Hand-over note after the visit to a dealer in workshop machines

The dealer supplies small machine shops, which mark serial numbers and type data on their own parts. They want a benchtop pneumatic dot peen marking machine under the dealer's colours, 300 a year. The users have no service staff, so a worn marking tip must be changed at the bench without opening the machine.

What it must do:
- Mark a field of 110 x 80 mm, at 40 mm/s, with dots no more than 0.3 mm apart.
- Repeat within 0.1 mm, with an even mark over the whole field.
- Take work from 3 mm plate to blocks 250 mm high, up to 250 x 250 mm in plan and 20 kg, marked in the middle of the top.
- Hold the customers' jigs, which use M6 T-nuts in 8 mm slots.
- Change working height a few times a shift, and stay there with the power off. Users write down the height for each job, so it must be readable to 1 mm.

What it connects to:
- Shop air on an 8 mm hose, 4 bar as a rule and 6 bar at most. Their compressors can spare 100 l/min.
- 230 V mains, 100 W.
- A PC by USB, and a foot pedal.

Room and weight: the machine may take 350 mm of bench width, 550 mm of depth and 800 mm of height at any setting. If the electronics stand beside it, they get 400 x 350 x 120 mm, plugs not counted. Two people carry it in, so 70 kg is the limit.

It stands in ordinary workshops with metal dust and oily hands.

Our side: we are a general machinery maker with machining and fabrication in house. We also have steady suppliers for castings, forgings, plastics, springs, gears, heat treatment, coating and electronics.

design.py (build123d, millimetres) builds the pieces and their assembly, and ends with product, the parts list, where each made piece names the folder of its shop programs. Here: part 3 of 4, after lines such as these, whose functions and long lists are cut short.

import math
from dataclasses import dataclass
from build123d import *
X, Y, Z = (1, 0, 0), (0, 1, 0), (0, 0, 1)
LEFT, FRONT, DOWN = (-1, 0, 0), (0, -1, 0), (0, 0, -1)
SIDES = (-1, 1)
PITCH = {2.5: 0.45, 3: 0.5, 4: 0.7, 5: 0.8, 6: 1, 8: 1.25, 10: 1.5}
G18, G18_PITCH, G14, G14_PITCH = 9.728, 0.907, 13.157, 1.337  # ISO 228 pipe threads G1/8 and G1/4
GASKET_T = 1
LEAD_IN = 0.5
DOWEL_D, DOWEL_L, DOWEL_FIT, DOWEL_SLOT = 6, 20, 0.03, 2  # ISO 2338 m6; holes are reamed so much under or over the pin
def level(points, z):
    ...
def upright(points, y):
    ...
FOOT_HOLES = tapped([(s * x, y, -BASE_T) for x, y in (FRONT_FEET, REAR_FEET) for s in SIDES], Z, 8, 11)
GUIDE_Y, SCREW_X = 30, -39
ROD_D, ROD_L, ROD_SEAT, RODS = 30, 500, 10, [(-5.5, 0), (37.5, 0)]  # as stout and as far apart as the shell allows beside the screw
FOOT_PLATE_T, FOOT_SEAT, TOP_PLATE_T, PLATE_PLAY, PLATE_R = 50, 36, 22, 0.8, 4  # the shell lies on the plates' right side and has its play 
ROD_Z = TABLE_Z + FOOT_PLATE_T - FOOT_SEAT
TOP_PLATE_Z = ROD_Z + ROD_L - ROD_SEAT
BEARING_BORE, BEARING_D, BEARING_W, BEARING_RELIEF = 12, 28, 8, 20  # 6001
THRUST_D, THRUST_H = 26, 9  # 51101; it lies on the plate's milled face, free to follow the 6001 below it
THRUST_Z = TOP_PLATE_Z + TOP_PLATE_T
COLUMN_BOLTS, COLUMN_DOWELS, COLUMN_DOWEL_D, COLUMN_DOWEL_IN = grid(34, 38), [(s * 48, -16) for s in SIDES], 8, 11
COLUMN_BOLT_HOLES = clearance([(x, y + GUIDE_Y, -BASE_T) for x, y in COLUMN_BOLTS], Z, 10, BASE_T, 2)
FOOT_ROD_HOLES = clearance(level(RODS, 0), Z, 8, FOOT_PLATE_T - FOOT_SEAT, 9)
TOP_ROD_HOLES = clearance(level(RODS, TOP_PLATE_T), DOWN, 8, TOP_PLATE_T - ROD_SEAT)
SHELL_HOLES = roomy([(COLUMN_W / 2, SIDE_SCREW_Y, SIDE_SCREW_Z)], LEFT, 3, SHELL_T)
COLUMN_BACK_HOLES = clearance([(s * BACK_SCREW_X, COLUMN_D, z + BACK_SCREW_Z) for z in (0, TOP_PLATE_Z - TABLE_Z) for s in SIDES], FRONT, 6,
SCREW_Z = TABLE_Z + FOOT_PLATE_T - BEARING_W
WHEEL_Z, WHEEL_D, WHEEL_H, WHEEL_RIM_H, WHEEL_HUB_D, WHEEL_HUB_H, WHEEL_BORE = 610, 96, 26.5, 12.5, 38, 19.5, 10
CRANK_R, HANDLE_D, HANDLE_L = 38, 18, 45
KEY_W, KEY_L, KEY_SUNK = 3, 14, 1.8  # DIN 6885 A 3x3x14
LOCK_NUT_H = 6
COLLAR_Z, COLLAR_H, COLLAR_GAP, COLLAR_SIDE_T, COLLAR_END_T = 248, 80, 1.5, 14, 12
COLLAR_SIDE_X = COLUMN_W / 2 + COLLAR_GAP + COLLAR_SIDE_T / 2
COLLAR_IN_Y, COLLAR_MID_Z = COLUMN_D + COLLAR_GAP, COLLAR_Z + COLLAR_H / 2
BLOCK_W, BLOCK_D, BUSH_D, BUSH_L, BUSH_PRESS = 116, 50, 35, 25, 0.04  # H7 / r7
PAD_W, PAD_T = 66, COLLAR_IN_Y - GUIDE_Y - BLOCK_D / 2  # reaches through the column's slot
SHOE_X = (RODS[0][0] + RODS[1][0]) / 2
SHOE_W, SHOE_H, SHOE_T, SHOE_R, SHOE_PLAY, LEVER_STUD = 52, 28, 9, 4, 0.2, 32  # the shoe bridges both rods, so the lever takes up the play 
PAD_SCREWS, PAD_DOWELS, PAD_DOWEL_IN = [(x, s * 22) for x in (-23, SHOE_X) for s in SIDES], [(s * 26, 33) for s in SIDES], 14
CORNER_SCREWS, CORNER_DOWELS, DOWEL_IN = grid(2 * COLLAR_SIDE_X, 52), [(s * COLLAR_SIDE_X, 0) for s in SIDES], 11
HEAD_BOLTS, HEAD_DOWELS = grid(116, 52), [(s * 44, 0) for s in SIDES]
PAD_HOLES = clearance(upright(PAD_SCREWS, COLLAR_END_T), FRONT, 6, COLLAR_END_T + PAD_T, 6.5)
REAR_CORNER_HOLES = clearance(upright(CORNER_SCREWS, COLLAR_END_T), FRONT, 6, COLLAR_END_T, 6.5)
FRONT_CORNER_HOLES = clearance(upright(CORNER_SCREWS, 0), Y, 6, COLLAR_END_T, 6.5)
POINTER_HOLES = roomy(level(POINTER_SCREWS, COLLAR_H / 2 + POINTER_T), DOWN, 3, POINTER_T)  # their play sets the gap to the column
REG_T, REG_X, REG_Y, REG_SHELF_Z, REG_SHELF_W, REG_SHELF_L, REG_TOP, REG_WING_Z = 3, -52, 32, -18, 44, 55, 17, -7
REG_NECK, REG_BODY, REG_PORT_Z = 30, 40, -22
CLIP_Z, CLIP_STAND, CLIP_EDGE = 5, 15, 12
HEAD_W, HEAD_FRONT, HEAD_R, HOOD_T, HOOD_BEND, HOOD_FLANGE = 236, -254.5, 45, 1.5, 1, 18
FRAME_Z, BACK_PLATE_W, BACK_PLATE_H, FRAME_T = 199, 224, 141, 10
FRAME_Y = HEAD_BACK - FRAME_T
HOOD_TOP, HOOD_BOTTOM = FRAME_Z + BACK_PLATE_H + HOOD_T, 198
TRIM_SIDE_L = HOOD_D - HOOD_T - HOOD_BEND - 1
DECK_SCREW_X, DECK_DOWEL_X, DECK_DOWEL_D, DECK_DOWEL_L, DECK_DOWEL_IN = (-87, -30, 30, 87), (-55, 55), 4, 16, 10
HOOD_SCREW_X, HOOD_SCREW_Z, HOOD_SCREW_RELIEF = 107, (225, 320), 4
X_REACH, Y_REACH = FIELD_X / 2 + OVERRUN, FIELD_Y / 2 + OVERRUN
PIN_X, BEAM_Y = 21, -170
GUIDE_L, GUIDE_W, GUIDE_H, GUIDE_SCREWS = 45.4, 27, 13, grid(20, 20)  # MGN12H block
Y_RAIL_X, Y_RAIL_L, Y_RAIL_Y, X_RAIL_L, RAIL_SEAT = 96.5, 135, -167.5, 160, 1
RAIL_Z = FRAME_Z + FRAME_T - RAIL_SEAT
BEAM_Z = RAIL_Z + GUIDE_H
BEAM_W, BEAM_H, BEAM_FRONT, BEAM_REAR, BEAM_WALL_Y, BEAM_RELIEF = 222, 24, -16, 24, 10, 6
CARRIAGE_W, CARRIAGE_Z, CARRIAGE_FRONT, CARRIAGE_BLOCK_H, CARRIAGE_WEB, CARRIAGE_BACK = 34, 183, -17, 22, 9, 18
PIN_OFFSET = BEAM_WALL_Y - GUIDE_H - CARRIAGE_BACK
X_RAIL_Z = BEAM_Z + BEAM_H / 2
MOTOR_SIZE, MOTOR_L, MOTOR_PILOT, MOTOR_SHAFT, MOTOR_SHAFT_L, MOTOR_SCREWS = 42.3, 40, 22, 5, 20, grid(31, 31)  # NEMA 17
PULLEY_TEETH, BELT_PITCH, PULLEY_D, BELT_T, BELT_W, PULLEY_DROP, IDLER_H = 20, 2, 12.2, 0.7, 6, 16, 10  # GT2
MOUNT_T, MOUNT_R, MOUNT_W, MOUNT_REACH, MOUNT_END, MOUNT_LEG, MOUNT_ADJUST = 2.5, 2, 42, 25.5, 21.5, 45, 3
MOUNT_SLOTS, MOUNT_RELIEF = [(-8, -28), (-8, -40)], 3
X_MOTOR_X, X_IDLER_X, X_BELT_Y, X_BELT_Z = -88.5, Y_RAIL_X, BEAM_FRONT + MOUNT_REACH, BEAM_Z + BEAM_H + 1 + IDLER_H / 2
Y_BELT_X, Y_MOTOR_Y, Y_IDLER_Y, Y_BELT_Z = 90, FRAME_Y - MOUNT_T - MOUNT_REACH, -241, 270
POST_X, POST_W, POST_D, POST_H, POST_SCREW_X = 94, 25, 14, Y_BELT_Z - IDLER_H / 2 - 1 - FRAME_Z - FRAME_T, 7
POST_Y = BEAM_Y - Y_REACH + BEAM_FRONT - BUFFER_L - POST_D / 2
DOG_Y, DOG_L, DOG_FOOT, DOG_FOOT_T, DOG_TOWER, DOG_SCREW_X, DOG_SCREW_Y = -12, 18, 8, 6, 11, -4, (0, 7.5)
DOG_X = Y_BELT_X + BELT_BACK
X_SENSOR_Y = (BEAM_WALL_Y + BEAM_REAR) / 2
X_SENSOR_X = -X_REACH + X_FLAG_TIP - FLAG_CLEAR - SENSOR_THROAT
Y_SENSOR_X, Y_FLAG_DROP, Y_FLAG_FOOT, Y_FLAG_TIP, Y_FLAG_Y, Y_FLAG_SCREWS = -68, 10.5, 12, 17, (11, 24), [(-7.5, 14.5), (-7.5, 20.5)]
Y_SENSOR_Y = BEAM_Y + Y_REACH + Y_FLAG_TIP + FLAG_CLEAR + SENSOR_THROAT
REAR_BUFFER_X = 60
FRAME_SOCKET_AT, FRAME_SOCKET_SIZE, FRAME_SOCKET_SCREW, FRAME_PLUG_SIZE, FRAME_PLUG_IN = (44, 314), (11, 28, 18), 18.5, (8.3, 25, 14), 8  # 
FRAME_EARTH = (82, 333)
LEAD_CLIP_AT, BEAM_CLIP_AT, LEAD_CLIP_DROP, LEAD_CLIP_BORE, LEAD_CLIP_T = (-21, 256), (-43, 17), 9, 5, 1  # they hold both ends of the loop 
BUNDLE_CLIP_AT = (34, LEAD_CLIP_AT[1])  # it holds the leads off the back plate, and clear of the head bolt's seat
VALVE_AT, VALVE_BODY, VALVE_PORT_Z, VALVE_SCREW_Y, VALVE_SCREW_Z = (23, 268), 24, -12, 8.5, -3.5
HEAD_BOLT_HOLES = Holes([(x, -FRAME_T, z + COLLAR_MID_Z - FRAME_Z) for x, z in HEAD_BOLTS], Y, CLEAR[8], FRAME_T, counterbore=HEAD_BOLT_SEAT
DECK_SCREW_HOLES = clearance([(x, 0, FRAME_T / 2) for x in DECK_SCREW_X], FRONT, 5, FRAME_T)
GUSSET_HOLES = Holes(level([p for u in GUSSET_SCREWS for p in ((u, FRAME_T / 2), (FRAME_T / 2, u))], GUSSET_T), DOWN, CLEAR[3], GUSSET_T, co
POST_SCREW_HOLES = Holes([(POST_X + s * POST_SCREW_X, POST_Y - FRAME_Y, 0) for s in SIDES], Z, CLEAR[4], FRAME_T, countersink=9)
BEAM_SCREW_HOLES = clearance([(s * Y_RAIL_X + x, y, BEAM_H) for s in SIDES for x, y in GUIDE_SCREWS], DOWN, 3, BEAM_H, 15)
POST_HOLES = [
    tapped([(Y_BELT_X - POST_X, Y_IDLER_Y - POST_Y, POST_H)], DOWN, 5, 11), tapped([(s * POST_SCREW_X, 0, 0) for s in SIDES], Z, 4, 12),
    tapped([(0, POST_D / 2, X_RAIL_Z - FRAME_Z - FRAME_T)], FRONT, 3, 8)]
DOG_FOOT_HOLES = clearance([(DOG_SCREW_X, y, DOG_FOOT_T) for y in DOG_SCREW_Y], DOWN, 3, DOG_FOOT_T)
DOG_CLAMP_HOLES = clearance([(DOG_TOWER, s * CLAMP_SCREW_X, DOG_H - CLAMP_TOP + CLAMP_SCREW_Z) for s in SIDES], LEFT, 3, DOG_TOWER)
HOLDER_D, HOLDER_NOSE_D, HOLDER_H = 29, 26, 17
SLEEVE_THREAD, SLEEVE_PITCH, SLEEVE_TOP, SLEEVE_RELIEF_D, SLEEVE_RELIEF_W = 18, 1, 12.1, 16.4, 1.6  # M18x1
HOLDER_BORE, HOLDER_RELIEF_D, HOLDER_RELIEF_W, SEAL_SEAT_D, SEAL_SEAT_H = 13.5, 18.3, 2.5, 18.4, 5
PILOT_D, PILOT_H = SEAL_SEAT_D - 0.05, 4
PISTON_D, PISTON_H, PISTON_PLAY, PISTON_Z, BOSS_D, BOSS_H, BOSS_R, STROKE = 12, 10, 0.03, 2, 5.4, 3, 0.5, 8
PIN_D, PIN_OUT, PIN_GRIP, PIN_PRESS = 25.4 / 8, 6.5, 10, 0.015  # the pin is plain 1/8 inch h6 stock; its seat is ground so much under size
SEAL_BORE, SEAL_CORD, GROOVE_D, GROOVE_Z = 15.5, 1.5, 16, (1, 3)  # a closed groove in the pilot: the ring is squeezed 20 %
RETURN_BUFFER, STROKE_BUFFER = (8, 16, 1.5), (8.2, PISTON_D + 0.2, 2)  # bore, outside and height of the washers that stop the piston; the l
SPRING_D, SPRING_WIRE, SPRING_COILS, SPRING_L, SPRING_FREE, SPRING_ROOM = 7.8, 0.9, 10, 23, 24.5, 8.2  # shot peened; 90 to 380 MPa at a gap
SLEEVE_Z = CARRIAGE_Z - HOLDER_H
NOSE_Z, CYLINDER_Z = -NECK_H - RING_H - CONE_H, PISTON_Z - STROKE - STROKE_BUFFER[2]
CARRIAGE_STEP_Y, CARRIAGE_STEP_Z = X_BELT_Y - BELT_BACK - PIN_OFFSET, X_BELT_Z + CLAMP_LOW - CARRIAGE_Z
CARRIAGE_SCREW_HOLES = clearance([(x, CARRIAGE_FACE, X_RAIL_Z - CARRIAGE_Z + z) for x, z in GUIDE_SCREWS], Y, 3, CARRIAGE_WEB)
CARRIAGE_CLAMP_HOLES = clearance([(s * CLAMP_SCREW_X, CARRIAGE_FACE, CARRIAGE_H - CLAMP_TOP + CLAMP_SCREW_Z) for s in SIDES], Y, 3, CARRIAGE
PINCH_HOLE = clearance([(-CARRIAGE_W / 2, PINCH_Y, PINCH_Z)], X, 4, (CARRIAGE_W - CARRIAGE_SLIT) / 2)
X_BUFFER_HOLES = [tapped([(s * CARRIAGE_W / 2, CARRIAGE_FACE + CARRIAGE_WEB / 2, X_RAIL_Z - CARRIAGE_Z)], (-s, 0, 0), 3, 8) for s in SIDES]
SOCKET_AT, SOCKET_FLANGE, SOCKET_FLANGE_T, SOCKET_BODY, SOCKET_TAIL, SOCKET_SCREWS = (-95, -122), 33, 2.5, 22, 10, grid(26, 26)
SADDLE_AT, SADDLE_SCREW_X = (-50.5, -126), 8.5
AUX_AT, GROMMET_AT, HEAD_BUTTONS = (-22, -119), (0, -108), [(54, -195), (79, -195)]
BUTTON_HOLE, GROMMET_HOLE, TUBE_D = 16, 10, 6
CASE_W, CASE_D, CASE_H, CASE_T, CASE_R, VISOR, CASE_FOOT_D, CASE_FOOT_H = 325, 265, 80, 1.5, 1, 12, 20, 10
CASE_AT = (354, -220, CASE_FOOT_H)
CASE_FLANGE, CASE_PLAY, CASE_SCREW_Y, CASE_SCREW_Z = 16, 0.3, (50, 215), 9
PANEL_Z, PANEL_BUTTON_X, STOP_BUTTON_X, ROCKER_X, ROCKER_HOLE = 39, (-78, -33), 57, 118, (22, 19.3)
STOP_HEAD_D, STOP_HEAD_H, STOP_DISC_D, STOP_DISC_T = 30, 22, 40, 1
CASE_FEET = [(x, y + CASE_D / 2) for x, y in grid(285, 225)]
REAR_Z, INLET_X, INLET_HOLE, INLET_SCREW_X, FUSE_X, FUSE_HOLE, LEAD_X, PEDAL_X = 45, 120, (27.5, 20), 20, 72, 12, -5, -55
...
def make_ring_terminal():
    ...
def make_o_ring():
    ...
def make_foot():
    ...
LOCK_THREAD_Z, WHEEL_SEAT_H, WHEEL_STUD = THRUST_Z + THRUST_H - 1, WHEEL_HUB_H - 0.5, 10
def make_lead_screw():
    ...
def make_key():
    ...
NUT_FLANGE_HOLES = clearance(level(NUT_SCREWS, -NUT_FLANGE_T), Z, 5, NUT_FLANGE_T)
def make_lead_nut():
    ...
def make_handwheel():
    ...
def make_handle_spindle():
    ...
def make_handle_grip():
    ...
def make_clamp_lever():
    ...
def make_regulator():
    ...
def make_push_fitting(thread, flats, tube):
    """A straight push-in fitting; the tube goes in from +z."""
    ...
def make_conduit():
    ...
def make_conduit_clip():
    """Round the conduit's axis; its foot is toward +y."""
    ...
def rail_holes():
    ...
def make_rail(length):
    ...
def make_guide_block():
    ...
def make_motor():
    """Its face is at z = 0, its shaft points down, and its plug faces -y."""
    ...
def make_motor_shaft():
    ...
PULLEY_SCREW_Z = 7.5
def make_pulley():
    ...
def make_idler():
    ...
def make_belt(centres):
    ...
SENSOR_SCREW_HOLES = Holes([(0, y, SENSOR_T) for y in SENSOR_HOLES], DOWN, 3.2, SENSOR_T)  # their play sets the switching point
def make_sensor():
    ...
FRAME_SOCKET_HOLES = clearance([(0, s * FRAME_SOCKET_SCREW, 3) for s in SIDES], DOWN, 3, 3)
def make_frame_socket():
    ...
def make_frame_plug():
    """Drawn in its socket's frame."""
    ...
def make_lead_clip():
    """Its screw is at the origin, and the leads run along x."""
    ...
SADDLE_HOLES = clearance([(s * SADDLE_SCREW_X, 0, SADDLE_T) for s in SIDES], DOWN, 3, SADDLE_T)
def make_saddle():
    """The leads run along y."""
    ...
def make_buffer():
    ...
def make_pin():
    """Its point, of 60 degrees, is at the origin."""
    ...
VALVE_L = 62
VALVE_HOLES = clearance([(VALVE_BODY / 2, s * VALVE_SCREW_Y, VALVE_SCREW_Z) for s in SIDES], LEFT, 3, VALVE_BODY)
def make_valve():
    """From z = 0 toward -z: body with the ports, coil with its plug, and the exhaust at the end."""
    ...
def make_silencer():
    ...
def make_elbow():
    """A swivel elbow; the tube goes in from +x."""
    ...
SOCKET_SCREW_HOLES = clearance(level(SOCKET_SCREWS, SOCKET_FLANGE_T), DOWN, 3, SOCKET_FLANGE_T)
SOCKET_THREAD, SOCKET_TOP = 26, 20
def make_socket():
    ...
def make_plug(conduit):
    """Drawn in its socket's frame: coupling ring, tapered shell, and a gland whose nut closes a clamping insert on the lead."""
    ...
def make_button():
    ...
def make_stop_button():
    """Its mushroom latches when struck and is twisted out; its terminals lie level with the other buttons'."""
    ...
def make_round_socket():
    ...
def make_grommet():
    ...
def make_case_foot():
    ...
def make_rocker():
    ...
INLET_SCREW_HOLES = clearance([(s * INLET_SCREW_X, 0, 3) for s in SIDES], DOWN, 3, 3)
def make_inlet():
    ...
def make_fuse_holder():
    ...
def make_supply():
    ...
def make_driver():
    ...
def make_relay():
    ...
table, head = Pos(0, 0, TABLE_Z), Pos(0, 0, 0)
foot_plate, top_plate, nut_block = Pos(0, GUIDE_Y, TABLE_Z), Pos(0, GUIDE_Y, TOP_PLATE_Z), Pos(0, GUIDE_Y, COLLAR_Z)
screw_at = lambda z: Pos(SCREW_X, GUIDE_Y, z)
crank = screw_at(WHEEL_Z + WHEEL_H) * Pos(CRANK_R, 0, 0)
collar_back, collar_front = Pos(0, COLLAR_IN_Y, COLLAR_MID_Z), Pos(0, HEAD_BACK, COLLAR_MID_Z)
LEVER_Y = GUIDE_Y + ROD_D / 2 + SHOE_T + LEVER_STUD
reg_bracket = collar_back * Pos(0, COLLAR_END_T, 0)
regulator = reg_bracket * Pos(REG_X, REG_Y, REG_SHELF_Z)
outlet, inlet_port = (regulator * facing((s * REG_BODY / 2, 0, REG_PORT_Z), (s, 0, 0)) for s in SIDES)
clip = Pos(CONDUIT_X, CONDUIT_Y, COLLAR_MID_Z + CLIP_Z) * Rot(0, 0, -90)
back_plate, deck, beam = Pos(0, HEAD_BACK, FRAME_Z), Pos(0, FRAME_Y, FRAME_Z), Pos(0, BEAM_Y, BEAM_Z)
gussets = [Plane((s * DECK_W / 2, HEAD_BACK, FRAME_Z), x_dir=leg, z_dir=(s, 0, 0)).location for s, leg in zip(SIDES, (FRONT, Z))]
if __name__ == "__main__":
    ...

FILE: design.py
    y_rails = [Pos(s * Y_RAIL_X, Y_RAIL_Y, RAIL_Z) * Rot(0, 0, 90) for s in SIDES]
    x_rail = Pos(0, BEAM_Y + BEAM_WALL_Y, X_RAIL_Z) * Rot(90, 0, 0)
    PIN_Y = BEAM_Y + PIN_OFFSET
    carriage, sleeve = Pos(PIN_X, PIN_Y, CARRIAGE_Z), Pos(PIN_X, PIN_Y, SLEEVE_Z)
    air_port, on_gasket = carriage * Pos(0, 0, CARRIAGE_BLOCK_H), Pos(0, 0, GASKET_T)
    TIP = (PIN_X, PIN_Y, SLEEVE_Z + NOSE_Z - PIN_OUT)
    post, dog = Pos(POST_X, POST_Y, FRAME_Z + FRAME_T), Pos(DOG_X, BEAM_Y + DOG_Y, BEAM_Z + BEAM_H)
    # first Y, then X
    PULLEYS = [(Y_BELT_X, Y_MOTOR_Y, Y_BELT_Z), (X_MOTOR_X, BEAM_Y + X_BELT_Y, X_BELT_Z)]
    IDLERS = [(Y_BELT_X, Y_IDLER_Y, Y_BELT_Z), (X_IDLER_X, BEAM_Y + X_BELT_Y, X_BELT_Z)]
    mounts = [Pos(p) * Pos(0, 0, PULLEY_DROP) * Rot(0, 0, a) for p, a in zip(PULLEYS, (180, 0))]
    motors = [Pos(p) * Pos(0, 0, PULLEY_DROP) * Rot(0, 0, a) for p, a in zip(PULLEYS, (-90, 90))]

    sensors = [Pos(Y_SENSOR_X, Y_SENSOR_Y, FRAME_Z + FRAME_T) * Rot(0, 0, -90), beam * Pos(X_SENSOR_X, X_SENSOR_Y, 0) * Rot(180, 0, 0)]
    y_flag = beam * Pos(Y_SENSOR_X, 0, 0)
    on_hood = lambda at: Pos(*at, HOOD_TOP)
    on_frame = lambda at: Pos(at[0], FRAME_Y, at[1]) * Rot(90, 0, 0)
    frame_socket, saddle = on_frame(FRAME_SOCKET_AT), Pos(*SADDLE_AT, HOOD_TOP - HOOD_T) * Rot(180, 0, 0)
    lead_clips = [on_frame(LEAD_CLIP_AT) * Rot(0, 0, 90), beam * Plane((BEAM_CLIP_AT[0], BEAM_REAR, BEAM_CLIP_AT[1]), x_dir=Z, z_dir=Y).location,
                  on_frame(BUNDLE_CLIP_AT) * Rot(0, 0, 90)]
    valve = Plane((VALVE_AT[0], FRAME_Y - VALVE_BODY / 2, VALVE_AT[1]), x_dir=FRONT, z_dir=DOWN).location
    valve_in, valve_out = (valve * Plane((0, s * VALVE_BODY / 2, VALVE_PORT_Z), x_dir=way, z_dir=(0, s, 0)).location for s, way in ((1, DOWN), (-1, X)))
    TRIM_X, TRIM_Y = (HEAD_W - HOOD_T) / 2, HEAD_FRONT + HOOD_T / 2
    case = Pos(CASE_AT)
    on_front = lambda x: case * Pos(x, 0, PANEL_Z) * Rot(90, 0, 0)
    on_rear = lambda x: case * Pos(x, CASE_D, REAR_Z) * Rot(-90, 0, 0) * Rot(0, 0, 180)
    on_floor = lambda at, z=0: case * Pos(*at, CASE_T + z)
    behind = lambda t: Pos(0, 0, -t) * Rot(180, 0, 0)
    board = case * Pos(*BOARD_AT, BOARD_STAND)
    # each earth point, and the ways that its terminals point: mains earth; supply, head and cover; cover; head frame
    studs = [(on_floor(EARTH_AT), [0]), (on_floor(BOND_AT), [0, 90, 180]), (case * Pos(CASE_T - CASE_W / 2, *COVER_EARTH) * Rot(0, 90, 0), [-90])]
    frame_earth, on_washer, on_nut = on_frame(FRAME_EARTH), Pos(0, 0, TOOTHED_T), Pos(0, 0, TOOTHED_T + EARTH_NUT_H)
    lugs = [place * on_nut * Pos(0, 0, k * TERMINAL_T) * Rot(0, 0, a) for place, angles in studs for k, a in enumerate(angles)] + [frame_earth * on_washer * Rot(0, 0, 180)]
    stacks = [place for place, angles in studs] + [place * on_nut * Pos(0, 0, len(angles) * TERMINAL_T) for place, angles in studs]

    m3x12, m3x8_button, m3x6_button, m4x8_button = make_cap_screw(3, 12), make_button_screw(3, 8), make_button_screw(3, 6), make_button_screw(4, 8)
    m3x6, m6x25, m25x6, m25x10 = make_cap_screw(3, 6), make_cap_screw(6, 25), make_cap_screw(2.5, 6), make_cap_screw(2.5, 10)
    m3x10, m8x25, m4x12_button = make_cap_screw(3, 10), make_cap_screw(8, 25), make_button_screw(4, 12)
    m3_nut, panel_nut, m3_clinch, dowel = make_nut(3, 5.5, 2.4), make_nut(BUTTON_HOLE, 19, 3), make_clinch_nut(3), make_dowel(DOWEL_D, DOWEL_L)
    guide_block, buffer, button, round_socket, socket = make_guide_block(), make_buffer(), make_button(), make_round_socket(), make_socket()
    many = lambda piece, places, frame=head: [frame * p * piece for p in places]

    assembly = Compound(children=[
        table * make_base(),  # Base-1
        *many(make_foot(), [Pos(p) for p in FOOT_HOLES.at], table),  # Foot
        foot_plate * make_foot_plate(),  # Foot plate-1
        *many(make_cap_screw(10, 35), heads(COLUMN_BOLT_HOLES), table),  # Column bolt
        *many(make_dowel(COLUMN_DOWEL_D, DOWEL_L), [Pos(p) for p in level(COLUMN_DOWELS, -COLUMN_DOWEL_IN)], foot_plate),  # Column dowel
        *many(make_guide_rod(), [Pos(x, GUIDE_Y, ROD_Z) for x, y in RODS]),  # Guide rod
        *many(m8x25, heads(FOOT_ROD_HOLES), foot_plate),  # Lower rod screw
        top_plate * make_top_plate(),  # Top plate-1
        *many(m8x25, heads(TOP_ROD_HOLES), top_plate),  # Upper rod screw
        foot_plate * Pos(*RODS[1], FOOT_PLATE_T) * make_stop_tube(),  # Stop tube-1
        *many(make_ring(17.6, BEARING_D, BEARING_W, 0.3), [screw_at(SCREW_Z), screw_at(TOP_PLATE_Z)]),  # Bearing outer ring
        *many(make_ring(BEARING_BORE, 17.1, BEARING_W), [screw_at(SCREW_Z), screw_at(TOP_PLATE_Z)]),  # Bearing inner ring
        screw_at(THRUST_Z) * make_ring(BEARING_BORE + 1, THRUST_D, THRUST_H - 2.8, 0.3),  # Thrust bearing seat-1
        screw_at(THRUST_Z + THRUST_H - 2.8) * make_ring(BEARING_BORE, THRUST_D, 2.8, 0.3),  # Thrust bearing washer-1
        screw_at(SCREW_Z) * make_lead_screw(),  # Lead screw-1
        *many(make_nut(BEARING_BORE, 18, LOCK_NUT_H), [screw_at(THRUST_Z + THRUST_H + k * LOCK_NUT_H) for k in range(2)]),  # Lock nut
        table * make_column_shell(),  # Column shell-1
        table * make_column_back(),  # Column back-1
        table * make_column_cap(),  # Column cap-1
        *many(make_button_screw(6, 16), heads(COLUMN_BACK_HOLES), table),  # Column back screw
        *many(m3x8_button, heads(SHELL_HOLES), table),  # Column side screw
        screw_at(WHEEL_Z + WHEEL_HUB_H / 2) * Pos(WHEEL_BORE / 2 - KEY_SUNK, 0, 0) * make_key(),  # Key-1
        screw_at(WHEEL_Z) * make_handwheel(),  # Handwheel-1
        screw_at(WHEEL_Z + WHEEL_HUB_H) * make_ring(8.4, 16, 1.6),  # Wheel washer-1
        screw_at(WHEEL_Z + WHEEL_HUB_H + 1.6) * make_dome_nut(),  # Dome nut-1
        crank * make_handle_spindle(),  # Handle spindle-1
        crank * make_handle_grip(),  # Handle grip-1
        nut_block * make_nut_block(),  # Nut block-1
        *many(make_ring(ROD_D + 0.05, BUSH_D + BUSH_PRESS, BUSH_L, LEAD_IN), [Pos(x, y, z) for z in (0, COLLAR_H - BUSH_L) for x, y in RODS], nut_block),  # Guide bush
        screw_at(COLLAR_Z) * make_lead_nut(),  # Lead nut-1
        *many(make_cap_screw(5, 16), heads(NUT_FLANGE_HOLES), screw_at(COLLAR_Z)),  # Lead nut screw
        Pos(SHOE_X, GUIDE_Y + ROD_D / 2, COLLAR_MID_Z) * Rot(-90, 0, 0) * make_lock_shoe(),  # Lock shoe-1
        Pos(SHOE_X, LEVER_Y, COLLAR_MID_Z) * Rot(-90, 0, 0) * Rot(0, 0, 180) * make_clamp_lever(),  # Clamp lever-1
        collar_back * make_collar_back(),  # Collar back-1
        *many(m6x25, heads(PAD_HOLES), collar_back),  # Pad screw
        *many(dowel, [facing(p, FRONT) for p in upright(PAD_DOWELS, PAD_DOWEL_IN - PAD_T)], collar_back),  # Pad dowel
        *many(make_collar_side(), [Pos(s * COLLAR_SIDE_X, COLLAR_END_T, 0) for s in SIDES], collar_front),  # Collar side
        *many(m6x25, heads(REAR_CORNER_HOLES), collar_back),  # Collar rear screw
        collar_front * make_collar_front(),  # Collar front-1
        collar_front * make_pointer(),  # Pointer-1
        *many(m3x8_button, heads(POINTER_HOLES), collar_front),  # Pointer screw
        *many(m6x25, heads(FRONT_CORNER_HOLES), collar_front),  # Collar front screw
        *many(dowel, [collar_back * facing(p, FRONT) for p in upright(CORNER_DOWELS, DOWEL_IN)] + [collar_front * facing(p, Y) for p in upright(CORNER_DOWELS, COLLAR_END_T - DOWEL_IN)]),  # Corner dowel
        *many(dowel, [facing(p, FRONT) for p in upright(HEAD_DOWELS, DOWEL_IN)], collar_front),  # Head dowel
        reg_bracket * make_regulator_bracket(),  # Regulator bracket-1
        *many(make_button_screw(5, 12), heads(REG_SCREW_HOLES), reg_bracket),  # Regulator bracket screw
        regulator * make_regulator(),  # Regulator-1
        regulator * Pos(0, 0, REG_T) * make_nut(REG_NECK, 34, 6),  # Regulator nut-1
        *many(make_ring(13.3, 17, GASKET_T), [inlet_port, outlet]),  # Large gasket
        inlet_port * on_gasket * make_push_fitting(G14, 17, 8),  # Air inlet-1
        outlet * on_gasket * make_push_fitting(G14, 17, TUBE_D),  # Air outlet-1
        clip * make_conduit_clip(),  # Conduit clip-1
        clip * facing((0, CLIP_STAND - 2.5, 0), FRONT) * m4x12_button,  # Conduit clip screw-1
        clip * facing((0, CLIP_STAND + REG_T, 0), Y) * make_self_locking_nut(),  # Conduit clip nut-1
        back_plate * make_back_plate(),  # Back plate-1
        *many(make_button_screw(8, 20), heads(HEAD_BOLT_HOLES), back_plate),  # Head bolt
        frame_socket * make_frame_socket(),  # Frame socket-1
        *many(m3x8_button, heads(FRAME_SOCKET_HOLES), frame_socket),  # Frame socket screw
        frame_socket * make_frame_plug(),  # Frame plug-1
        *many(make_lead_clip(), lead_clips),  # Lead clip
        *many(m3x6_button, [p * Pos(0, 0, 2 * LEAD_CLIP_T) for p in lead_clips]),  # Lead clip screw
        deck * make_deck(),  # Deck-1
        *many(make_dowel(DECK_DOWEL_D, DECK_DOWEL_L), [facing((x, -DECK_DOWEL_IN, FRAME_T / 2), Y) for x in DECK_DOWEL_X], deck),  # Deck dowel
        *many(make_cap_screw(5, 20), heads(DECK_SCREW_HOLES), back_plate),  # Deck screw
        *many(make_gusset(), gussets),  # Gusset
        *many(make_countersunk_screw(3, 10), [g * p for g in gussets for p in heads(GUSSET_HOLES)]),  # Gusset screw
        *many(make_rail(Y_RAIL_L), y_rails),  # Y rail
        *many(m3x10, [r * p for r in y_rails for p in heads(rail_holes())]),  # Y rail screw
        *many(guide_block, [Pos(s * Y_RAIL_X, BEAM_Y, RAIL_Z) * Rot(0, 0, 90) for s in SIDES]),  # Y block
        post * make_idler_post(),  # Idler post-1
        *many(make_countersunk_screw(4, 20), heads(POST_SCREW_HOLES), deck),  # Post screw
        *many(buffer, [facing((REAR_BUFFER_X, FRAME_Y, X_RAIL_Z), FRONT), post * heads(POST_HOLES[2])[0], *[carriage * heads(h)[0] for h in X_BUFFER_HOLES]]),  # Buffer
        beam * make_beam(),  # Beam-1
        *many(m3x12, heads(BEAM_SCREW_HOLES), beam),  # Beam screw
        x_rail * make_rail(X_RAIL_L),  # X rail-1
        *many(m3x10, heads(rail_holes()), x_rail),  # X rail screw
        x_rail * Pos(PIN_X, 0, 0) * guide_block,  # X block-1
        *many(make_motor_bracket(), mounts),  # Motor bracket
        *many(m4x12_button, [m * facing((x, y, z), way) for m, y, way in zip(mounts, (-MOUNT_REACH, -MOUNT_REACH - MOUNT_T), (Y, FRONT)) for x, z in MOUNT_SLOTS]),  # Motor bracket screw
        *many(make_motor(), motors),  # Motor
        *many(make_motor_shaft(), motors),  # Motor shaft
        *many(m3x6_button, [m * facing((x, y, -MOUNT_T), DOWN) for m in motors for x, y in MOTOR_SCREWS]),  # Motor screw
        *many(make_pulley(), [m * Pos(0, 0, -PULLEY_DROP) for m in motors]),  # Pulley
        *many(make_set_screw(3, 5), [m * facing((MOTOR_SHAFT / 2 - 0.5 + 5, 0, PULLEY_SCREW_Z - PULLEY_DROP), X) for m in motors]),  # Pulley screw
        *many(make_idler(), [Pos(p) for p in IDLERS]),  # Idler
        *many(make_ring(5.02, 7, IDLER_H), [Pos(p) * Pos(0, 0, -IDLER_H / 2) for p in IDLERS]),  # Idler inner race
        *many(make_ring(5.3, 10, 1), [Pos(p) * Pos(0, 0, -IDLER_H / 2 - 1) for p in IDLERS]),  # Idler washer
        *many(make_button_screw(5, 20), [Pos(p) * Pos(0, 0, IDLER_H / 2) for p in IDLERS]),  # Idler screw
        Pos(IDLERS[0]) * Rot(0, 0, 90) * make_belt(Y_MOTOR_Y - Y_IDLER_Y),  # Y belt-1
        Pos(PULLEYS[1]) * make_belt(X_IDLER_X - X_MOTOR_X),  # X belt-1
        dog * make_belt_dog(),  # Belt dog-1
        *many(m3x12, heads(DOG_FOOT_HOLES), dog),  # Dog screw
        *many(make_belt_clamp(), [Pos(DOG_X, BEAM_Y + DOG_Y, Y_BELT_Z) * Rot(0, 0, 90), Pos(PIN_X, PIN_Y + CARRIAGE_STEP_Y, X_BELT_Z)]),  # Belt clamp
        *many(make_cap_screw(3, 16), heads(DOG_CLAMP_HOLES), dog),  # Y clamp screw
        *many(make_cap_screw(3, 20), heads(CARRIAGE_CLAMP_HOLES), carriage),  # X clamp screw
        *many(make_sensor(), sensors),  # Home sensor
        *many(m25x10, [s * p for s in sensors for p in heads(SENSOR_SCREW_HOLES)]),  # Sensor screw
        y_flag * make_y_flag(),  # Y flag-1
        carriage * make_x_flag(),  # X flag-1
        *many(m25x6, [y_flag * p for p in heads(Y_FLAG_SCREW_HOLES)] + [carriage * p for p in heads(X_FLAG_SCREW_HOLES)]),  # Flag screw
        carriage * make_pin_carriage(),  # Pin carriage-1
        *many(m3x12, heads(CARRIAGE_SCREW_HOLES), carriage),  # Carriage screw
        *many(make_cap_screw(4, 30), heads(PINCH_HOLE), carriage),  # Pinch screw
        carriage * make_holder(),  # Holder-1
        sleeve * make_sleeve(),  # Sleeve-1
        sleeve * Pos(0, 0, sum(GROOVE_Z) / 2) * make_o_ring(),  # Sealing ring-1
        sleeve * Pos(0, 0, PISTON_Z + PISTON_H) * make_ring(*RETURN_BUFFER),  # Return buffer-1
        sleeve * Pos(0, 0, CYLINDER_Z) * make_ring(*STROKE_BUFFER),  # Stroke buffer-1
        sleeve * Pos(0, 0, PISTON_Z) * make_piston(),  # Piston-1
        Pos(TIP) * make_pin(),  # Pin-1
        sleeve * Pos(0, 0, PISTON_Z - SPRING_L) * make_return_spring(),  # Return spring-1
        *many(make_ring(9.9, 13, GASKET_T), [valve_out, air_port, valve_in]),  # Small gasket
        air_port * on_gasket * make_push_fitting(G18, 13, TUBE_D),  # Air fitting-1
        head * make_hood(),  # Hood-1
        head * make_left_cheek(),  # Left cheek-1
        head * make_right_cheek(),  # Right cheek-1
        *many(m4x12_button, [Pos(x, 0, 0) * p for x in (-2 * HOOD_SCREW_X, 0) for p in heads(CHEEK_HOLES)]),  # Hood screw
        Pos(-TRIM_X, TRIM_Y, HOOD_BOTTOM) * make_front_trim(),  # Front trim-1
        Pos(TRIM_X, TRIM_Y, HOOD_BOTTOM) * Rot(0, 0, 90) * make_right_trim(),  # Right trim-1
        Pos(-TRIM_X, TRIM_Y + TRIM_SIDE_L, HOOD_BOTTOM) * Rot(0, 0, -90) * make_left_trim(),  # Left trim-1
        valve * make_valve(),  # Valve-1
        *many(make_cap_screw(3, 30), heads(VALVE_HOLES), valve),  # Valve screw
        *many(make_elbow(), [valve_in * on_gasket, valve_out * on_gasket]),  # Air elbow
        valve * facing((0, 0, -VALVE_L), DOWN) * make_silencer(),  # Silencer-1
        on_hood(GROMMET_AT) * make_grommet(),  # Grommet-1
        saddle * make_saddle(),  # Saddle clip-1
        *many(m3x8_button, [Pos(s * SADDLE_SCREW_X, 0, 0) for s in SIDES], on_hood(SADDLE_AT)),  # Saddle screw
        *many(m3_nut, [Pos(p) for p in SADDLE_HOLES.at], saddle),  # Saddle nut
        *many(socket, [on_hood(SOCKET_AT), on_rear(LEAD_X)]),  # Lead socket
        *many(m3x8_button, [s * p for s in (on_hood(SOCKET_AT), on_rear(LEAD_X)) for p in heads(SOCKET_SCREW_HOLES)]),  # Socket screw
        *many(m3_nut, [s * Pos(x, y, 0) * behind(t) for s, t in ((on_hood(SOCKET_AT), HOOD_T), (on_rear(LEAD_X), CASE_T)) for x, y in SOCKET_SCREWS]),  # Socket nut
        on_hood(SOCKET_AT) * make_plug(conduit=True),  # Lead plug-1
        on_rear(LEAD_X) * make_plug(conduit=False),  # Controller plug-1
        head * make_conduit(),  # Conduit-1
        *many(button, [*map(on_hood, HEAD_BUTTONS), *map(on_front, PANEL_BUTTON_X)]),  # Button
        *many(round_socket, [on_hood(AUX_AT), on_rear(PEDAL_X)]),  # Pedal socket
        *many(panel_nut, [on_hood(at) * behind(HOOD_T) for at in (*HEAD_BUTTONS, AUX_AT)] + [p * behind(CASE_T) for p in (*map(on_front, (*PANEL_BUTTON_X, STOP_BUTTON_X)), on_rear(PEDAL_X))]),  # Panel nut
        case * make_tray(),  # Tray-1
        case * make_cover(),  # Cover-1
        *many(make_cover_nut(), [facing((s * (CASE_W / 2 - 2 * CASE_T), y, CASE_SCREW_Z), (-s, 0, 0)) for s in SIDES for y in CASE_SCREW_Y], case),  # Cover nut
        *many(m3x8_button, [p for h in COVER_HOLES for p in heads(h)], case),  # Cover screw
        *many(make_case_foot(), [Pos(p) for p in level(CASE_FEET, 0)], case),  # Case foot
        *many(make_clinch_nut(4), [on_floor(p) for p in CASE_FEET]),  # Case foot nut
        *many(m4x8_button, [facing(p, DOWN) for p in level(CASE_FEET, -4)], case),  # Case foot screw
        on_front(STOP_BUTTON_X) * make_ring(BUTTON_HOLE + 0.2, STOP_DISC_D, STOP_DISC_T),  # Stop disc-1
        on_front(STOP_BUTTON_X) * Pos(0, 0, STOP_DISC_T) * make_stop_button(),  # Stop button-1
        on_front(ROCKER_X) * make_rocker(),  # Mains switch-1
        on_rear(INLET_X) * make_inlet(),  # Mains inlet-1
        *many(m3x8_button, heads(INLET_SCREW_HOLES), on_rear(INLET_X)),  # Inlet screw
        *many(m3_nut, [Pos(s * INLET_SCREW_X, 0, 0) * behind(CASE_T) for s in SIDES], on_rear(INLET_X)),  # Inlet nut
        on_rear(FUSE_X) * make_fuse_holder(),  # Fuse holder-1
        on_rear(FUSE_X) * behind(CASE_T) * make_nut(FUSE_HOLE, 15, 3),  # Fuse holder nut-1
        *many(make_stud(), [place * Pos(0, 0, -CASE_T) for place, angles in studs]),  # Earth stud
        *many(make_ring_terminal(), lugs),  # Earth terminal
        *many(make_ring(4.3, 8, TOOTHED_T), [*stacks, frame_earth]),  # Earth washer
        *many(make_nut(4, 7, EARTH_NUT_H), [p * on_washer for p in stacks]),  # Earth nut
        frame_earth * on_washer * Pos(0, 0, TERMINAL_T) * m4x8_button,  # Frame earth screw-1
        on_floor(SUPPLY_AT) * make_supply(),  # Power supply-1
        *many(make_ring(3.2, 7, SUPPLY_WASHER_T), heads(SUPPLY_HOLES), case),  # Supply washer
        *many(m3x6_button, heads(SUPPLY_HOLES, SUPPLY_WASHER_T), case),  # Supply screw
        *many(make_driver(), map(on_floor, DRIVERS_AT)),  # Stepper driver
        *many(m3_clinch, [facing(p, DOWN) for p in level(DRIVER_SCREWS, 0)], case),  # Driver nut
        *many(m3x6, [on_floor(p, 3) for p in DRIVER_SCREWS]),  # Driver screw
        on_floor(RELAY_AT) * make_relay(),  # Relay-1
        *many(m3_clinch, [facing(p, DOWN) for p in level(RELAY_SCREWS, 0)], case),  # Relay nut
        *many(m3x6, [on_floor(p, RELAY_FLANGE_T) for p in RELAY_SCREWS]),  # Relay screw
        *many(make_ring(3, CLINCH_HOLE[3], BOARD_STAND), [Pos(p) for p in level(BOARD_POSTS, 0)], case),  # Standoff
        board * make_motion_board(),  # Motion board-1
        *many(m3x6_button, [Pos(p) for p in level(BOARD_SCREWS, BOARD_T)], board),  # Board screw
    ])

    def made(folder, material, finish, **more):
        return dict(folder=folder, material=material, finish=finish, **more)

    def bought(name, finish, material, grams, *threads, **more):
        return dict(bought=name, finish=finish, material=material, grams=grams, **({"threads": [t for some in threads for t in some]} if threads else {}), **more)

    def male(d, pitch, start, end):
        return [{"male": True, "d": d, "pitch": pitch, "from": list(start), "to": list(end)}]

    def female(d, pitch, start, end):
        return [{**male(d, pitch, start, end)[0], "male": False}]

    def females(d, mouths, way, depth):
        return [t for p in mouths for t in female(d, PITCH[d], p, Vector(p) + Vector(way) * depth)]

    def each(name, *numbers):
        """Copies by number; one number n alone gives 1 to n."""
        return [f"{name}-{k}" for k in (range(1, numbers[0] + 1) if len(numbers) == 1 else range(numbers[0], numbers[1] + 1))]

    def put(copies, way=None, travel=30, **more):
        return {"put": [copies] if isinstance(copies, str) else copies, **({"from": list(way), "travel": travel} if way else {}), **more}

    def group(name, *steps):
        return {"group": name, "steps": list(steps)}

    def at(place, *point):
        return [round(v, 2) for v in (place * Pos(*point)).position]

    STEEL, SHEET, ALUMINIUM = "mild steel S235", "steel DC01", "aluminium 6061-T6"
    BEIGE, SLATE, BLACK, BLUE = "#d3cfc3 paint", "#3d4150 paint", "#1c1b21 paint", "#3f7fb8 plastic"
    along_z = lambda a, b: ((0, 0, a), (0, 0, b))
    wheel_z = WHEEL_Z - SCREW_Z
    LEAD_SET, IDLER, MOTOR = "lead screw Tr18x4 with bronze flange nut, ends machined", "GT2 idler pulley, 20 teeth, with two shielded ball bearings", "stepper motor NEMA 17, 1.8 deg, 0.4 N m, 1.5 A"
    Y_GUIDE, X_GUIDE = f"linear guide MGN12H, rail {Y_RAIL_L}", f"linear guide MGN12H, rail {X_RAIL_L}"
    HANDLE, THRUST = f"revolving handle M6, {HANDLE_D} x {HANDLE_L}", "thrust ball bearing 51101"
    guide_threads = females(3, level(GUIDE_SCREWS, GUIDE_H), DOWN, 4)
    panel_thread = lambda length: male(BUTTON_HOLE, 1, *along_z(0, -length))

    pieces = {
        "Base": made("base", "cast iron", BLACK),
        "Foot plate": made("foot_plate", STEEL, "blackened steel"),
        "Top plate": made("top_plate", STEEL, "blackened steel"),
        "Guide rod": made("guide_rod", "hardened shaft steel", "steel"),
        "Stop tube": made("stop_tube", STEEL, "blackened steel"),
        "Column shell": made("column_shell", SHEET, BEIGE),
        "Column back": made("column_back", STEEL, BEIGE),
        "Column cap": made("column_cap", SHEET, BEIGE),
        "Nut block": made("nut_block", STEEL, "blackened steel"),
        "Collar side": made("collar_side", STEEL, SLATE),
        "Collar back": made("collar_back", STEEL, SLATE),
        "Collar front": made("collar_front", STEEL, SLATE),
        "Pointer": made("pointer", SHEET, SLATE),
        "Lock shoe": made("lock_shoe", "brass C360", "brass"),
        "Regulator bracket": made("regulator_bracket", SHEET, "zinc steel"),
        "Back plate": made("back_plate", STEEL, "zinc steel"),
        "Deck": made("deck", STEEL, "zinc steel"),
        "Gusset": made("gusset", SHEET, "zinc steel"),
        "Beam": made("beam", ALUMINIUM, "anodised aluminium"),
        "Pin carriage": made("pin_carriage", ALUMINIUM, "dark grey aluminium"),
        "Motor bracket": made("motor_bracket", SHEET, "zinc steel"),
        "Idler post": made("idler_post", ALUMINIUM, "anodised aluminium"),
        "Belt dog": made("belt_dog", ALUMINIUM, "anodised aluminium"),
        "Belt clamp": made("belt_clamp", "brass C360", "brass"),
        "X flag": made("x_flag", "stainless steel 304", "stainless steel"),
        "Y flag": made("y_flag", "stainless steel 304", "stainless steel"),
        "Holder": made("holder", "stainless steel 303", "grey steel", threads=female(SLEEVE_THREAD, SLEEVE_PITCH, *along_z(SEAL_SEAT_H - HOLDER_H, HOLDER_BORE - HOLDER_H - HOLDER_RELIEF_W))),
        "Sleeve": made("sleeve", "brass C360", "brass", threads=male(SLEEVE_THREAD, SLEEVE_PITCH, *along_z(PILOT_H + SLEEVE_RELIEF_W, SLEEVE_TOP))),
        "Piston": made("piston", "tool steel O1", "steel"),
        "Return spring": made("return_spring", "spring steel", "steel"),
        "Hood": made("hood", SHEET, BEIGE),
        "Left cheek": made("left_cheek", SHEET, BEIGE),
        "Right cheek": made("right_cheek", SHEET, BEIGE),
        "Front trim": made("front_trim", "PVC", BLUE, flexible=True),
        "Left trim": made("left_trim", "PVC", BLUE, flexible=True),
        "Right trim": made("right_trim", "PVC", BLUE, flexible=True),
        "Tray": made("tray", SHEET, BEIGE),
        "Cover": made("cover", SHEET, BEIGE),
        "Motion board": made("motion_board", "FR4", "green plastic"),
        "Foot": bought("machine foot 44 x 22, rubber on a steel stud M8", "black rubber", "rubber", 55, male(8, 1.25, *along_z(0, 9))),
        "Thrust bearing seat": bought(THRUST, "steel", "steel", 14),
        "Thrust bearing washer": bought(THRUST, "steel", "steel", 8),
        "Lead screw": bought(LEAD_SET, "blackened steel", "steel", 800, male(BEARING_BORE, 1, *along_z(LOCK_THREAD_Z - SCREW_Z, wheel_z)), male(8, 1.25, *along_z(wheel_z + WHEEL_SEAT_H, wheel_z + WHEEL_SEAT_H + WHEEL_STUD))),
        "Lead nut": bought(LEAD_SET, "bronze", "bronze", 150),
        "Guide bush": bought("sintered bronze bush ISO 2795, 30 x 35 x 25", "bronze", "bronze", 43),
        "Key": bought("parallel key DIN 6885 A 3x3x14", "steel", "steel", 1),
        "Handwheel": bought("disc handwheel 96, phenolic with a keyed steel hub", "black plastic", "bakelite", 190, female(6, 1, (CRANK_R, 0, WHEEL_H), (CRANK_R, 0, WHEEL_H - 10.5))),
        "Handle spindle": bought(HANDLE, "blackened steel", "steel", 15, male(6, 1, *along_z(0, -9))),
        "Handle grip": bought(HANDLE, "black plastic", "bakelite", 13),
        "Clamp lever": bought("adjustable clamp lever 65, stud M8x32", "black paint", "zinc", 85, male(8, 1.25, *along_z(0, -LEVER_STUD))),
        "Regulator": bought("filter regulator G1/4 with gauge, 0.5 to 8 bar", "dark grey paint", "aluminium", 265, male(REG_NECK, 1.5, *along_z(0, 12)),
                             *[female(G14, G14_PITCH, (s * 20, 0, REG_PORT_Z), (s * 10, 0, REG_PORT_Z)) for s in SIDES]),
        "Regulator nut": bought("panel nut M30x1.5", "black plastic", "PA6", 3, female(REG_NECK, 1.5, *along_z(0, 6))),
        "Air inlet": bought("push-in fitting G1/4 for 8 mm tube", "chrome", "brass", 16, male(G14, G14_PITCH, *along_z(0, -6))),
        "Air outlet": bought("push-in fitting G1/4 for 6 mm tube", "chrome", "brass", 15, male(G14, G14_PITCH, *along_z(0, -6))),
        "Air fitting": bought("push-in fitting G1/8 for 6 mm tube", "chrome", "brass", 9, male(G18, G18_PITCH, *along_z(0, -6))),
        "Air elbow": bought("push-in swivel elbow G1/8 for 6 mm tube", "chrome", "brass", 12, male(G18, G18_PITCH, *along_z(0, -6))),
        "Large gasket": bought("nylon sealing washer 13.3 x 17 x 1", "white plastic", "PA6", 0.1),
        "Small gasket": bought("nylon sealing washer 9.9 x 13 x 1", "white plastic", "PA6", 0.1),
        "Valve": bought("solenoid valve 3/2, normally closed, G1/8, 24 V 4.8 W", "black plastic", "aluminium", 140, females(5, [(0, 0, -VALVE_L)], Z, 6),
                        *[female(G18, G18_PITCH, (0, s * VALVE_BODY / 2, VALVE_PORT_Z), (0, s * 4, VALVE_PORT_Z)) for s in SIDES]),
        "Silencer": bought("sintered bronze silencer M5", "bronze", "bronze", 3, male(5, 0.8, *along_z(0, -4))),
        "Grommet": bought("rubber grommet 6 x 10", "black rubber", "rubber", 1),
        "Conduit": bought("corrugated conduit 20, polyamide", "black plastic", "PA6", 25),
        "Conduit clip": bought("snap-in conduit clip 20", "black plastic", "PA6", 4),
        "Y rail": bought(Y_GUIDE, "steel", "steel", 88),
        "Y block": bought(Y_GUIDE, "steel", "steel", 54, guide_threads),
        "X rail": bought(X_GUIDE, "steel", "steel", 104),
        "X block": bought(X_GUIDE, "steel", "steel", 54, guide_threads),
        "Motor": bought(MOTOR, "black paint", "steel", 271, females(3, level(MOTOR_SCREWS, 0), Z, 4.5)),
        "Motor shaft": bought(MOTOR, "steel", "steel", 9),
        "Pulley": bought("GT2 timing pulley, 20 teeth, bore 5", "aluminium", "aluminium", 6, females(3, [(8, 0, PULLEY_SCREW_Z)], LEFT, 5.5)),
        "Idler": bought(IDLER, "aluminium", "aluminium", 4),
        "Idler inner race": bought(IDLER, "steel", "steel", 2),
        "Y belt": bought("GT2 timing belt 274 x 6, glass cord", "black rubber", "rubber", 3),
        "X belt": bought("GT2 timing belt 410 x 6, glass cord", "black rubber", "rubber", 4),
        "Home sensor": bought("optical fork sensor, 6 mm slot, 5 to 24 V NPN, with lead", "black plastic", "PBT", 5),
        "Buffer": bought("polyurethane buffer 8 x 8, 90 Shore A, on a steel stud M3", "black rubber", "TPU", 1, male(3, 0.5, *along_z(0, -6))),
        "Return buffer": bought("polyurethane washer 8 x 16 x 1.5, 90 Shore A", "#c98a2b rubber", "TPU", 0.3),
        "Stroke buffer": bought("polyurethane washer 8.2 x 12.2 x 2, 90 Shore A", "#c98a2b rubber", "TPU", 0.15),
        "Pin": bought("carbide marking pin 3.175 h6 x 53, 60 degree point", "dark grey steel", "tungsten carbide", 6),
        "Lead socket": bought("circular flange socket, 19 poles, 5 A, keyed", "aluminium", "zinc", 35, male(SOCKET_THREAD, 1.5, *along_z(6, SOCKET_TOP))),
        "Lead plug": bought("circular plug, 19 poles, 5 A, keyed, with cable clamp 9 and conduit gland 20", "chrome", "zinc", 85, female(SOCKET_THREAD, 1.5, *along_z(7, SOCKET_TOP))),
        "Controller plug": bought("circular plug, 19 poles, 5 A, keyed, with cable clamp 9", "chrome", "zinc", 85, female(SOCKET_THREAD, 1.5, *along_z(7, SOCKET_TOP))),
        "Frame socket": bought("chassis socket, 16 poles in two rows, 3 mm pitch, 5 A, keyed", "black plastic", "PA6", 4),
        "Frame plug": bought("latching plug, 16 poles in two rows, 3 mm pitch, 5 A, keyed", "black plastic", "PA6", 3),
        "Lead clip": bought("nylon P-clip 5", "white plastic", "PA6", 0.5),
        "Saddle clip": bought("nylon saddle clip 6 x 7.5 with two holes", "white plastic", "PA6", 0.5),
        "Button": bought("metal push button 16 mm, 24 V 2 A", "chrome", "stainless steel", 14, panel_thread(18)),
        "Stop button": bought("red mushroom stop button 16 mm, latches when struck, twist to release, positively opened contact 24 V 1 A", "#c8242b plastic", "PA6", 20, panel_thread(18)),
        "Stop disc": bought("yellow backing disc 40 x 1 for a 16 mm stop button", "#f0c419 plastic", "PA6", 1),
        "Pedal socket": bought("circular panel socket GX16, 2 poles", "chrome", "zinc", 10, panel_thread(9)),
        "Panel nut": bought("panel nut M16x1", "chrome", "brass", 3, female(BUTTON_HOLE, 1, *along_z(0, 3))),
        "Case foot": bought("case foot 20 x 10, rubber with a steel washer", "black rubber", "rubber", 4),
        "Mains switch": bought("snap-in rocker switch 24 x 21, two poles, 250 V 6 A", "black plastic", "PA6", 7),
        "Mains inlet": bought("mains inlet IEC 60320 C14, 250 V 10 A", "black plastic", "PA6", 12),
        "Fuse holder": bought("panel fuse holder 5 x 20 with fuse T2A 250 V", "black plastic", "bakelite", 7, male(FUSE_HOLE, 1, *along_z(0, -10))),
        "Fuse holder nut": bought("panel nut M12x1", "black plastic", "PA6", 1, female(FUSE_HOLE, 1, *along_z(0, 3))),
        "Earth terminal": bought("ring terminal M4", "tin", "copper", 1),
        "Earth washer": bought("toothed lock washer DIN 6798 A4.3", "zinc steel", "steel", 0.2),
        "Power supply": bought("enclosed power supply 230 V to 24 V 6.5 A 150 W", "aluminium", "aluminium", 480, females(3, level(SUPPLY_SCREWS, 0), Z, 6)),
        "Cover nut": bought("self-clinching lock nut M3, all metal, prevailing torque, for a hole of 4.75", "zinc steel", "steel", 0.4, female(3, PITCH[3], *along_z(-0.9, COVER_NUT_H))),
        "Supply washer": bought("steel spacer washer 3.2 x 7 x 1.5", "zinc steel", "steel", 0.35),
        "Relay": bought("flange-mounted power relay, coil 24 V 70 mA with diode, contact 70 A DC, 240 A at make", "black plastic", "PA6", 38),
        "Stepper driver": bought("microstepping driver DM422, 24 V 2.2 A", "black plastic", "aluminium", 115),
        **{name: {"bought": size} for size, names in {
            "BEARING 6001": ["Bearing outer ring", "Bearing inner ring"], "ORING 15.5x1.5": ["Sealing ring"],
            "ISO4762 M10x35": ["Column bolt"], "ISO4762 M8x25": ["Lower rod screw", "Upper rod screw"], "ISO7380 M8x20": ["Head bolt"],
            "ISO4762 M6x25": ["Pad screw", "Collar rear screw", "Collar front screw"], "ISO4762 M5x16": ["Lead nut screw"], "ISO4762 M5x20": ["Deck screw"], "ISO4762 M4x30": ["Pinch screw"],
            "ISO4762 M3x6": ["Driver screw", "Relay screw"], "ISO4762 M3x10": ["Y rail screw", "X rail screw"], "ISO4762 M3x12": ["Beam screw", "Dog screw", "Carriage screw"],
            "ISO4762 M3x16": ["Y clamp screw"], "ISO4762 M3x20": ["X clamp screw"], "ISO4762 M3x30": ["Valve screw"], "ISO4762 M2.5x10": ["Sensor screw"], "ISO4762 M2.5x6": ["Flag screw"],
            "ISO7380 M6x16": ["Column back screw"], "ISO7380 M5x12": ["Regulator bracket screw"], "ISO7380 M5x20": ["Idler screw"],
            "ISO7380 M4x12": ["Conduit clip screw", "Hood screw", "Motor bracket screw"], "ISO10511 M4": ["Conduit clip nut"], "ISO7380 M4x8": ["Case foot screw", "Frame earth screw"],
            "ISO7380 M3x6": ["Motor screw", "Board screw", "Lead clip screw", "Supply screw"], "ISO7380 M3x8": ["Column side screw", "Pointer screw", "Socket screw", "Inlet screw", "Frame socket screw", "Saddle screw", "Cover screw"],
            "ISO10642 M4x20": ["Post screw"], "ISO10642 M3x10": ["Gusset screw"], "ISO4026 M3x5": ["Pulley screw"],
            "ISO2338 8x20": ["Column dowel"], "ISO2338 6x20": ["Pad dowel", "Corner dowel", "Head dowel"], "ISO2338 4x16": ["Deck dowel"],
            "ISO4035 M12x1": ["Lock nut"], "DIN1587 M8": ["Dome nut"], "ISO4032 M3": ["Socket nut", "Inlet nut", "Saddle nut"], "ISO4032 M4": ["Earth nut"], "ISO7089 M8": ["Wheel washer"], "ISO7089 M5": ["Idler washer"],
            "CLINCH M3": ["Driver nut", "Relay nut"], "CLINCH M4": ["Case foot nut"], "STANDOFF M3x8": ["Standoff"], "STUD M4x15": ["Earth stud"]}.items() for name in names},
    }

    hood_copies = ["Hood-1", "Left cheek-1", "Right cheek-1", "Saddle clip-1", *each("Saddle screw", 2), *each("Saddle nut", 2), "Grommet-1", "Lead socket-1", *each("Socket screw", 4), *each("Socket nut", 4),
                   *each("Button", 2), "Pedal socket-1", *each("Panel nut", 3), *each("Hood screw", 4), "Front trim-1", "Left trim-1", "Right trim-1", "Lead plug-1", "Conduit-1"]
    belt_drive = lambda k: [f"Motor bracket-{k}", *each("Motor bracket screw", 2 * k - 1, 2 * k), f"Motor-{k}", *each("Motor screw", 4 * k - 3, 4 * k), f"Idler inner race-{k}", f"Idler washer-{k}", f"Idler screw-{k}",
                            f"Home sensor-{k}", *each("Sensor screw", 2 * k - 1, 2 * k)]
    bodies = {
        "stand": ["Base-1"],
        "screw": ["Lead screw-1", *each("Bearing inner ring", 2), "Thrust bearing washer-1", *each("Lock nut", 2), "Key-1", "Handwheel-1", "Wheel washer-1", "Dome nut-1", "Handle spindle-1"],
        "grip": ["Handle grip-1"],
        "head": ["Nut block-1", *each("Guide bush", 4), "Lead nut-1", *each("Lead nut screw", 4), "Lock shoe-1", "Collar back-1", *each("Pad screw", 4), *each("Collar side", 2), *each("Collar rear screw", 4), "Collar front-1",
                 *each("Collar front screw", 4), *each("Head dowel", 2), "Pointer-1", *each("Pointer screw", 2), "Regulator bracket-1", *each("Regulator bracket screw", 2), "Regulator-1", "Regulator nut-1", *each("Large gasket", 2), "Air inlet-1", "Air outlet-1",
                 "Conduit clip-1", "Conduit clip screw-1", "Conduit clip nut-1", "Back plate-1", *each("Head bolt", 4), "Deck-1", *each("Deck dowel", 2), *each("Deck screw", 4), *each("Y rail", 2), *each("Y rail screw", 12),
                 *each("Pad dowel", 2), *each("Corner dowel", 4), *each("Gusset", 2), *each("Gusset screw", 12), "Idler post-1", *each("Post screw", 2), *each("Buffer", 2), *belt_drive(1), "Y belt-1",
                 "Valve-1", *each("Valve screw", 2), *each("Air elbow", 2), "Small gasket-1", "Small gasket-3", "Silencer-1",
                 "Frame socket-1", *each("Frame socket screw", 2), "Frame plug-1", "Lead clip-1", "Lead clip screw-1", "Lead clip-3", "Lead clip screw-3", "Earth terminal-6", "Earth washer-7", "Frame earth screw-1", *hood_copies],
        "lever": ["Clamp lever-1"],
        "beam": ["Beam-1", *each("Y block", 2), *each("Beam screw", 8), "X rail-1", *each("X rail screw", 6), *belt_drive(2), "X belt-1", "Belt dog-1", *each("Dog screw", 2), "Belt clamp-1", *each("Y clamp screw", 2),
                 "Y flag-1", *each("Flag screw", 2), "Lead clip-2", "Lead clip screw-2"],
        "carriage": ["Pin carriage-1", "X block-1", *each("Carriage screw", 4), "Pinch screw-1", *each("Buffer", 3, 4), "Belt clamp-2", *each("X clamp screw", 2), "X flag-1", *each("Flag screw", 3, 4),
                     "Holder-1", "Sleeve-1", "Sealing ring-1", "Return buffer-1", "Stroke buffer-1", "Return spring-1", "Small gasket-2", "Air fitting-1"],
        "pin": ["Piston-1", "Pin-1"],
        **{f"{axis} rotor": [f"Motor shaft-{k}", f"Pulley-{k}", f"Pulley screw-{k}"] for k, axis in ((1, "y"), (2, "x"))},
        **{f"{axis} idler": [f"Idler-{k}"] for k, axis in ((1, "y"), (2, "x"))},
    }

    def motor_group(k, screw_way):
        return group(f"drive {k}", put(f"Motor bracket-{k}"), put([f"Motor-{k}", f"Motor shaft-{k}"], Z), put(each("Motor screw", 4 * k - 3, 4 * k), DOWN), put(f"Pulley-{k}", DOWN), put(f"Pulley screw-{k}", screw_way, 12))

    def idler_steps(k):
        return [put(f"Idler washer-{k}", Z), put([f"Idler-{k}", f"Idler inner race-{k}"], Z), put(f"Idler screw-{k}", Z)]

    # The dome nut, the rods' screws and every thread in head and collar that has no lock nut take medium threadlocker, but for the sleeve's: that goes in dry at 5 N m, and comes out at each change of pin.
    order = [
        put("Base-1"), put(each("Column dowel", 2), Z),
        # the bearings are pressed onto the screw by their inner rings, and slide into their seats
        group("slide", put("Nut block-1"), put(each("Guide bush", 2), DOWN), put(each("Guide bush", 3, 4), Z), put("Lead nut-1", DOWN), put(each("Lead nut screw", 4), DOWN), put("Lead screw-1", DOWN, 450),
              put(["Bearing outer ring-1", "Bearing inner ring-1"], DOWN), put(["Bearing outer ring-2", "Bearing inner ring-2"], Z, 110)),
        group("guides", put("Foot plate-1"), put(each("Guide rod", 2), Z), put(each("Lower rod screw", 2), DOWN),
              put("Stop tube-1", Z, 500), put("@slide", Z, 520), put("Lock shoe-1", Y), put("Top plate-1", Z, 110), put(each("Upper rod screw", 2), Z),
              put(["Thrust bearing seat-1", "Thrust bearing washer-1"], Z, 100), put("Lock nut-1", Z, 90), put("Lock nut-2", Z, 90)),
        put("@guides", Z), put(each("Column bolt", 4), DOWN), put(each("Foot", 4), DOWN),
        group("shell", put("Column shell-1"), put("Column back-1", Y), put("Column cap-1", Z)),
        put("@shell", Z, 620), put(each("Column back screw", 4), Y), put("Column side screw-1", X),
        put("Key-1", X, 10), put("Handwheel-1", Z, 40), put("Wheel washer-1", Z), put("Dome nut-1", Z), put(["Handle spindle-1", "Handle grip-1"], Z),
        group("collar back", put("Collar back-1"), put([*each("Pad dowel", 2), *each("Corner dowel", 2)], FRONT)),
        group("collar front", put("Collar front-1"), put([*each("Corner dowel", 3, 4), *each("Head dowel", 2)], FRONT)),
        put("@collar back", Y), put(each("Pad screw", 4), Y), put(each("Collar side", 2), FRONT), put(each("Collar rear screw", 4), Y),
        put("@collar front", FRONT), put(each("Collar front screw", 4), FRONT), put("Pointer-1", Z), put(each("Pointer screw", 2), Z), put("Clamp lever-1", Y, 40),
        group("clip", put("Regulator bracket-1"), put("Conduit clip-1", LEFT), put("Conduit clip screw-1", LEFT), put("Conduit clip nut-1", X)),
        put("@clip", Y), put(each("Regulator bracket screw", 2), Y),
        group("regulator", put("Regulator-1"), put("Large gasket-2", LEFT), put("Air outlet-1", LEFT), put("Large gasket-1", X), put("Air inlet-1", X)),
        put("@regulator", DOWN, 60), put("Regulator nut-1", Z, 50),
        group("frame", put("Deck-1"), put(each("Deck dowel", 2), Y), put("Back plate-1", Y), put(each("Deck screw", 4), Y), put("Buffer-1", FRONT), put("Home sensor-1", Z), put(each("Sensor screw", 2), Z),
              put(["Y rail-1", "Y block-1"], Z), put(["Y rail-2", "Y block-2"], Z), put(each("Y rail screw", 2) + each("Y rail screw", 5, 8) + each("Y rail screw", 11, 12), Z),
              put(each("Y rail screw", 3, 4) + each("Y rail screw", 9, 10), Z, aside={copy: [0, Y_REACH, 0] for copy in each("Y block", 2)}),
              put("Gusset-1", LEFT), put(each("Gusset screw", 6), LEFT), put("Gusset-2", X), put(each("Gusset screw", 7, 12), X)),
        put("@frame", FRONT), put(each("Head bolt", 4), FRONT),
        put(["Frame socket-1", "Lead clip-1", "Lead clip-3", "Earth washer-7"], FRONT), put("Earth terminal-6", FRONT), put([*each("Frame socket screw", 2), "Lead clip screw-1", "Lead clip screw-3", "Frame earth screw-1"], FRONT),
        group("valve", put("Valve-1"), put("Small gasket-1", X), put("Air elbow-2", X), put("Small gasket-3", LEFT), put("Air elbow-1", LEFT), put("Silencer-1", Z)),
        put("@valve", FRONT, 50), put(each("Valve screw", 2), FRONT, 40),
        motor_group(1, FRONT), put("@drive 1", Z), put(each("Motor bracket screw", 2), FRONT),
        group("post", put("Idler post-1"), put("Buffer-2", Y)), put("@post", Z), put(each("Post screw", 2), DOWN),
        group("carriage", put("Pin carriage-1"), put("Buffer-3", LEFT), put("Buffer-4", X), put("Holder-1", DOWN), put("Pinch screw-1", LEFT, 40), put("Small gasket-2", Z), put("Air fitting-1", Z)),
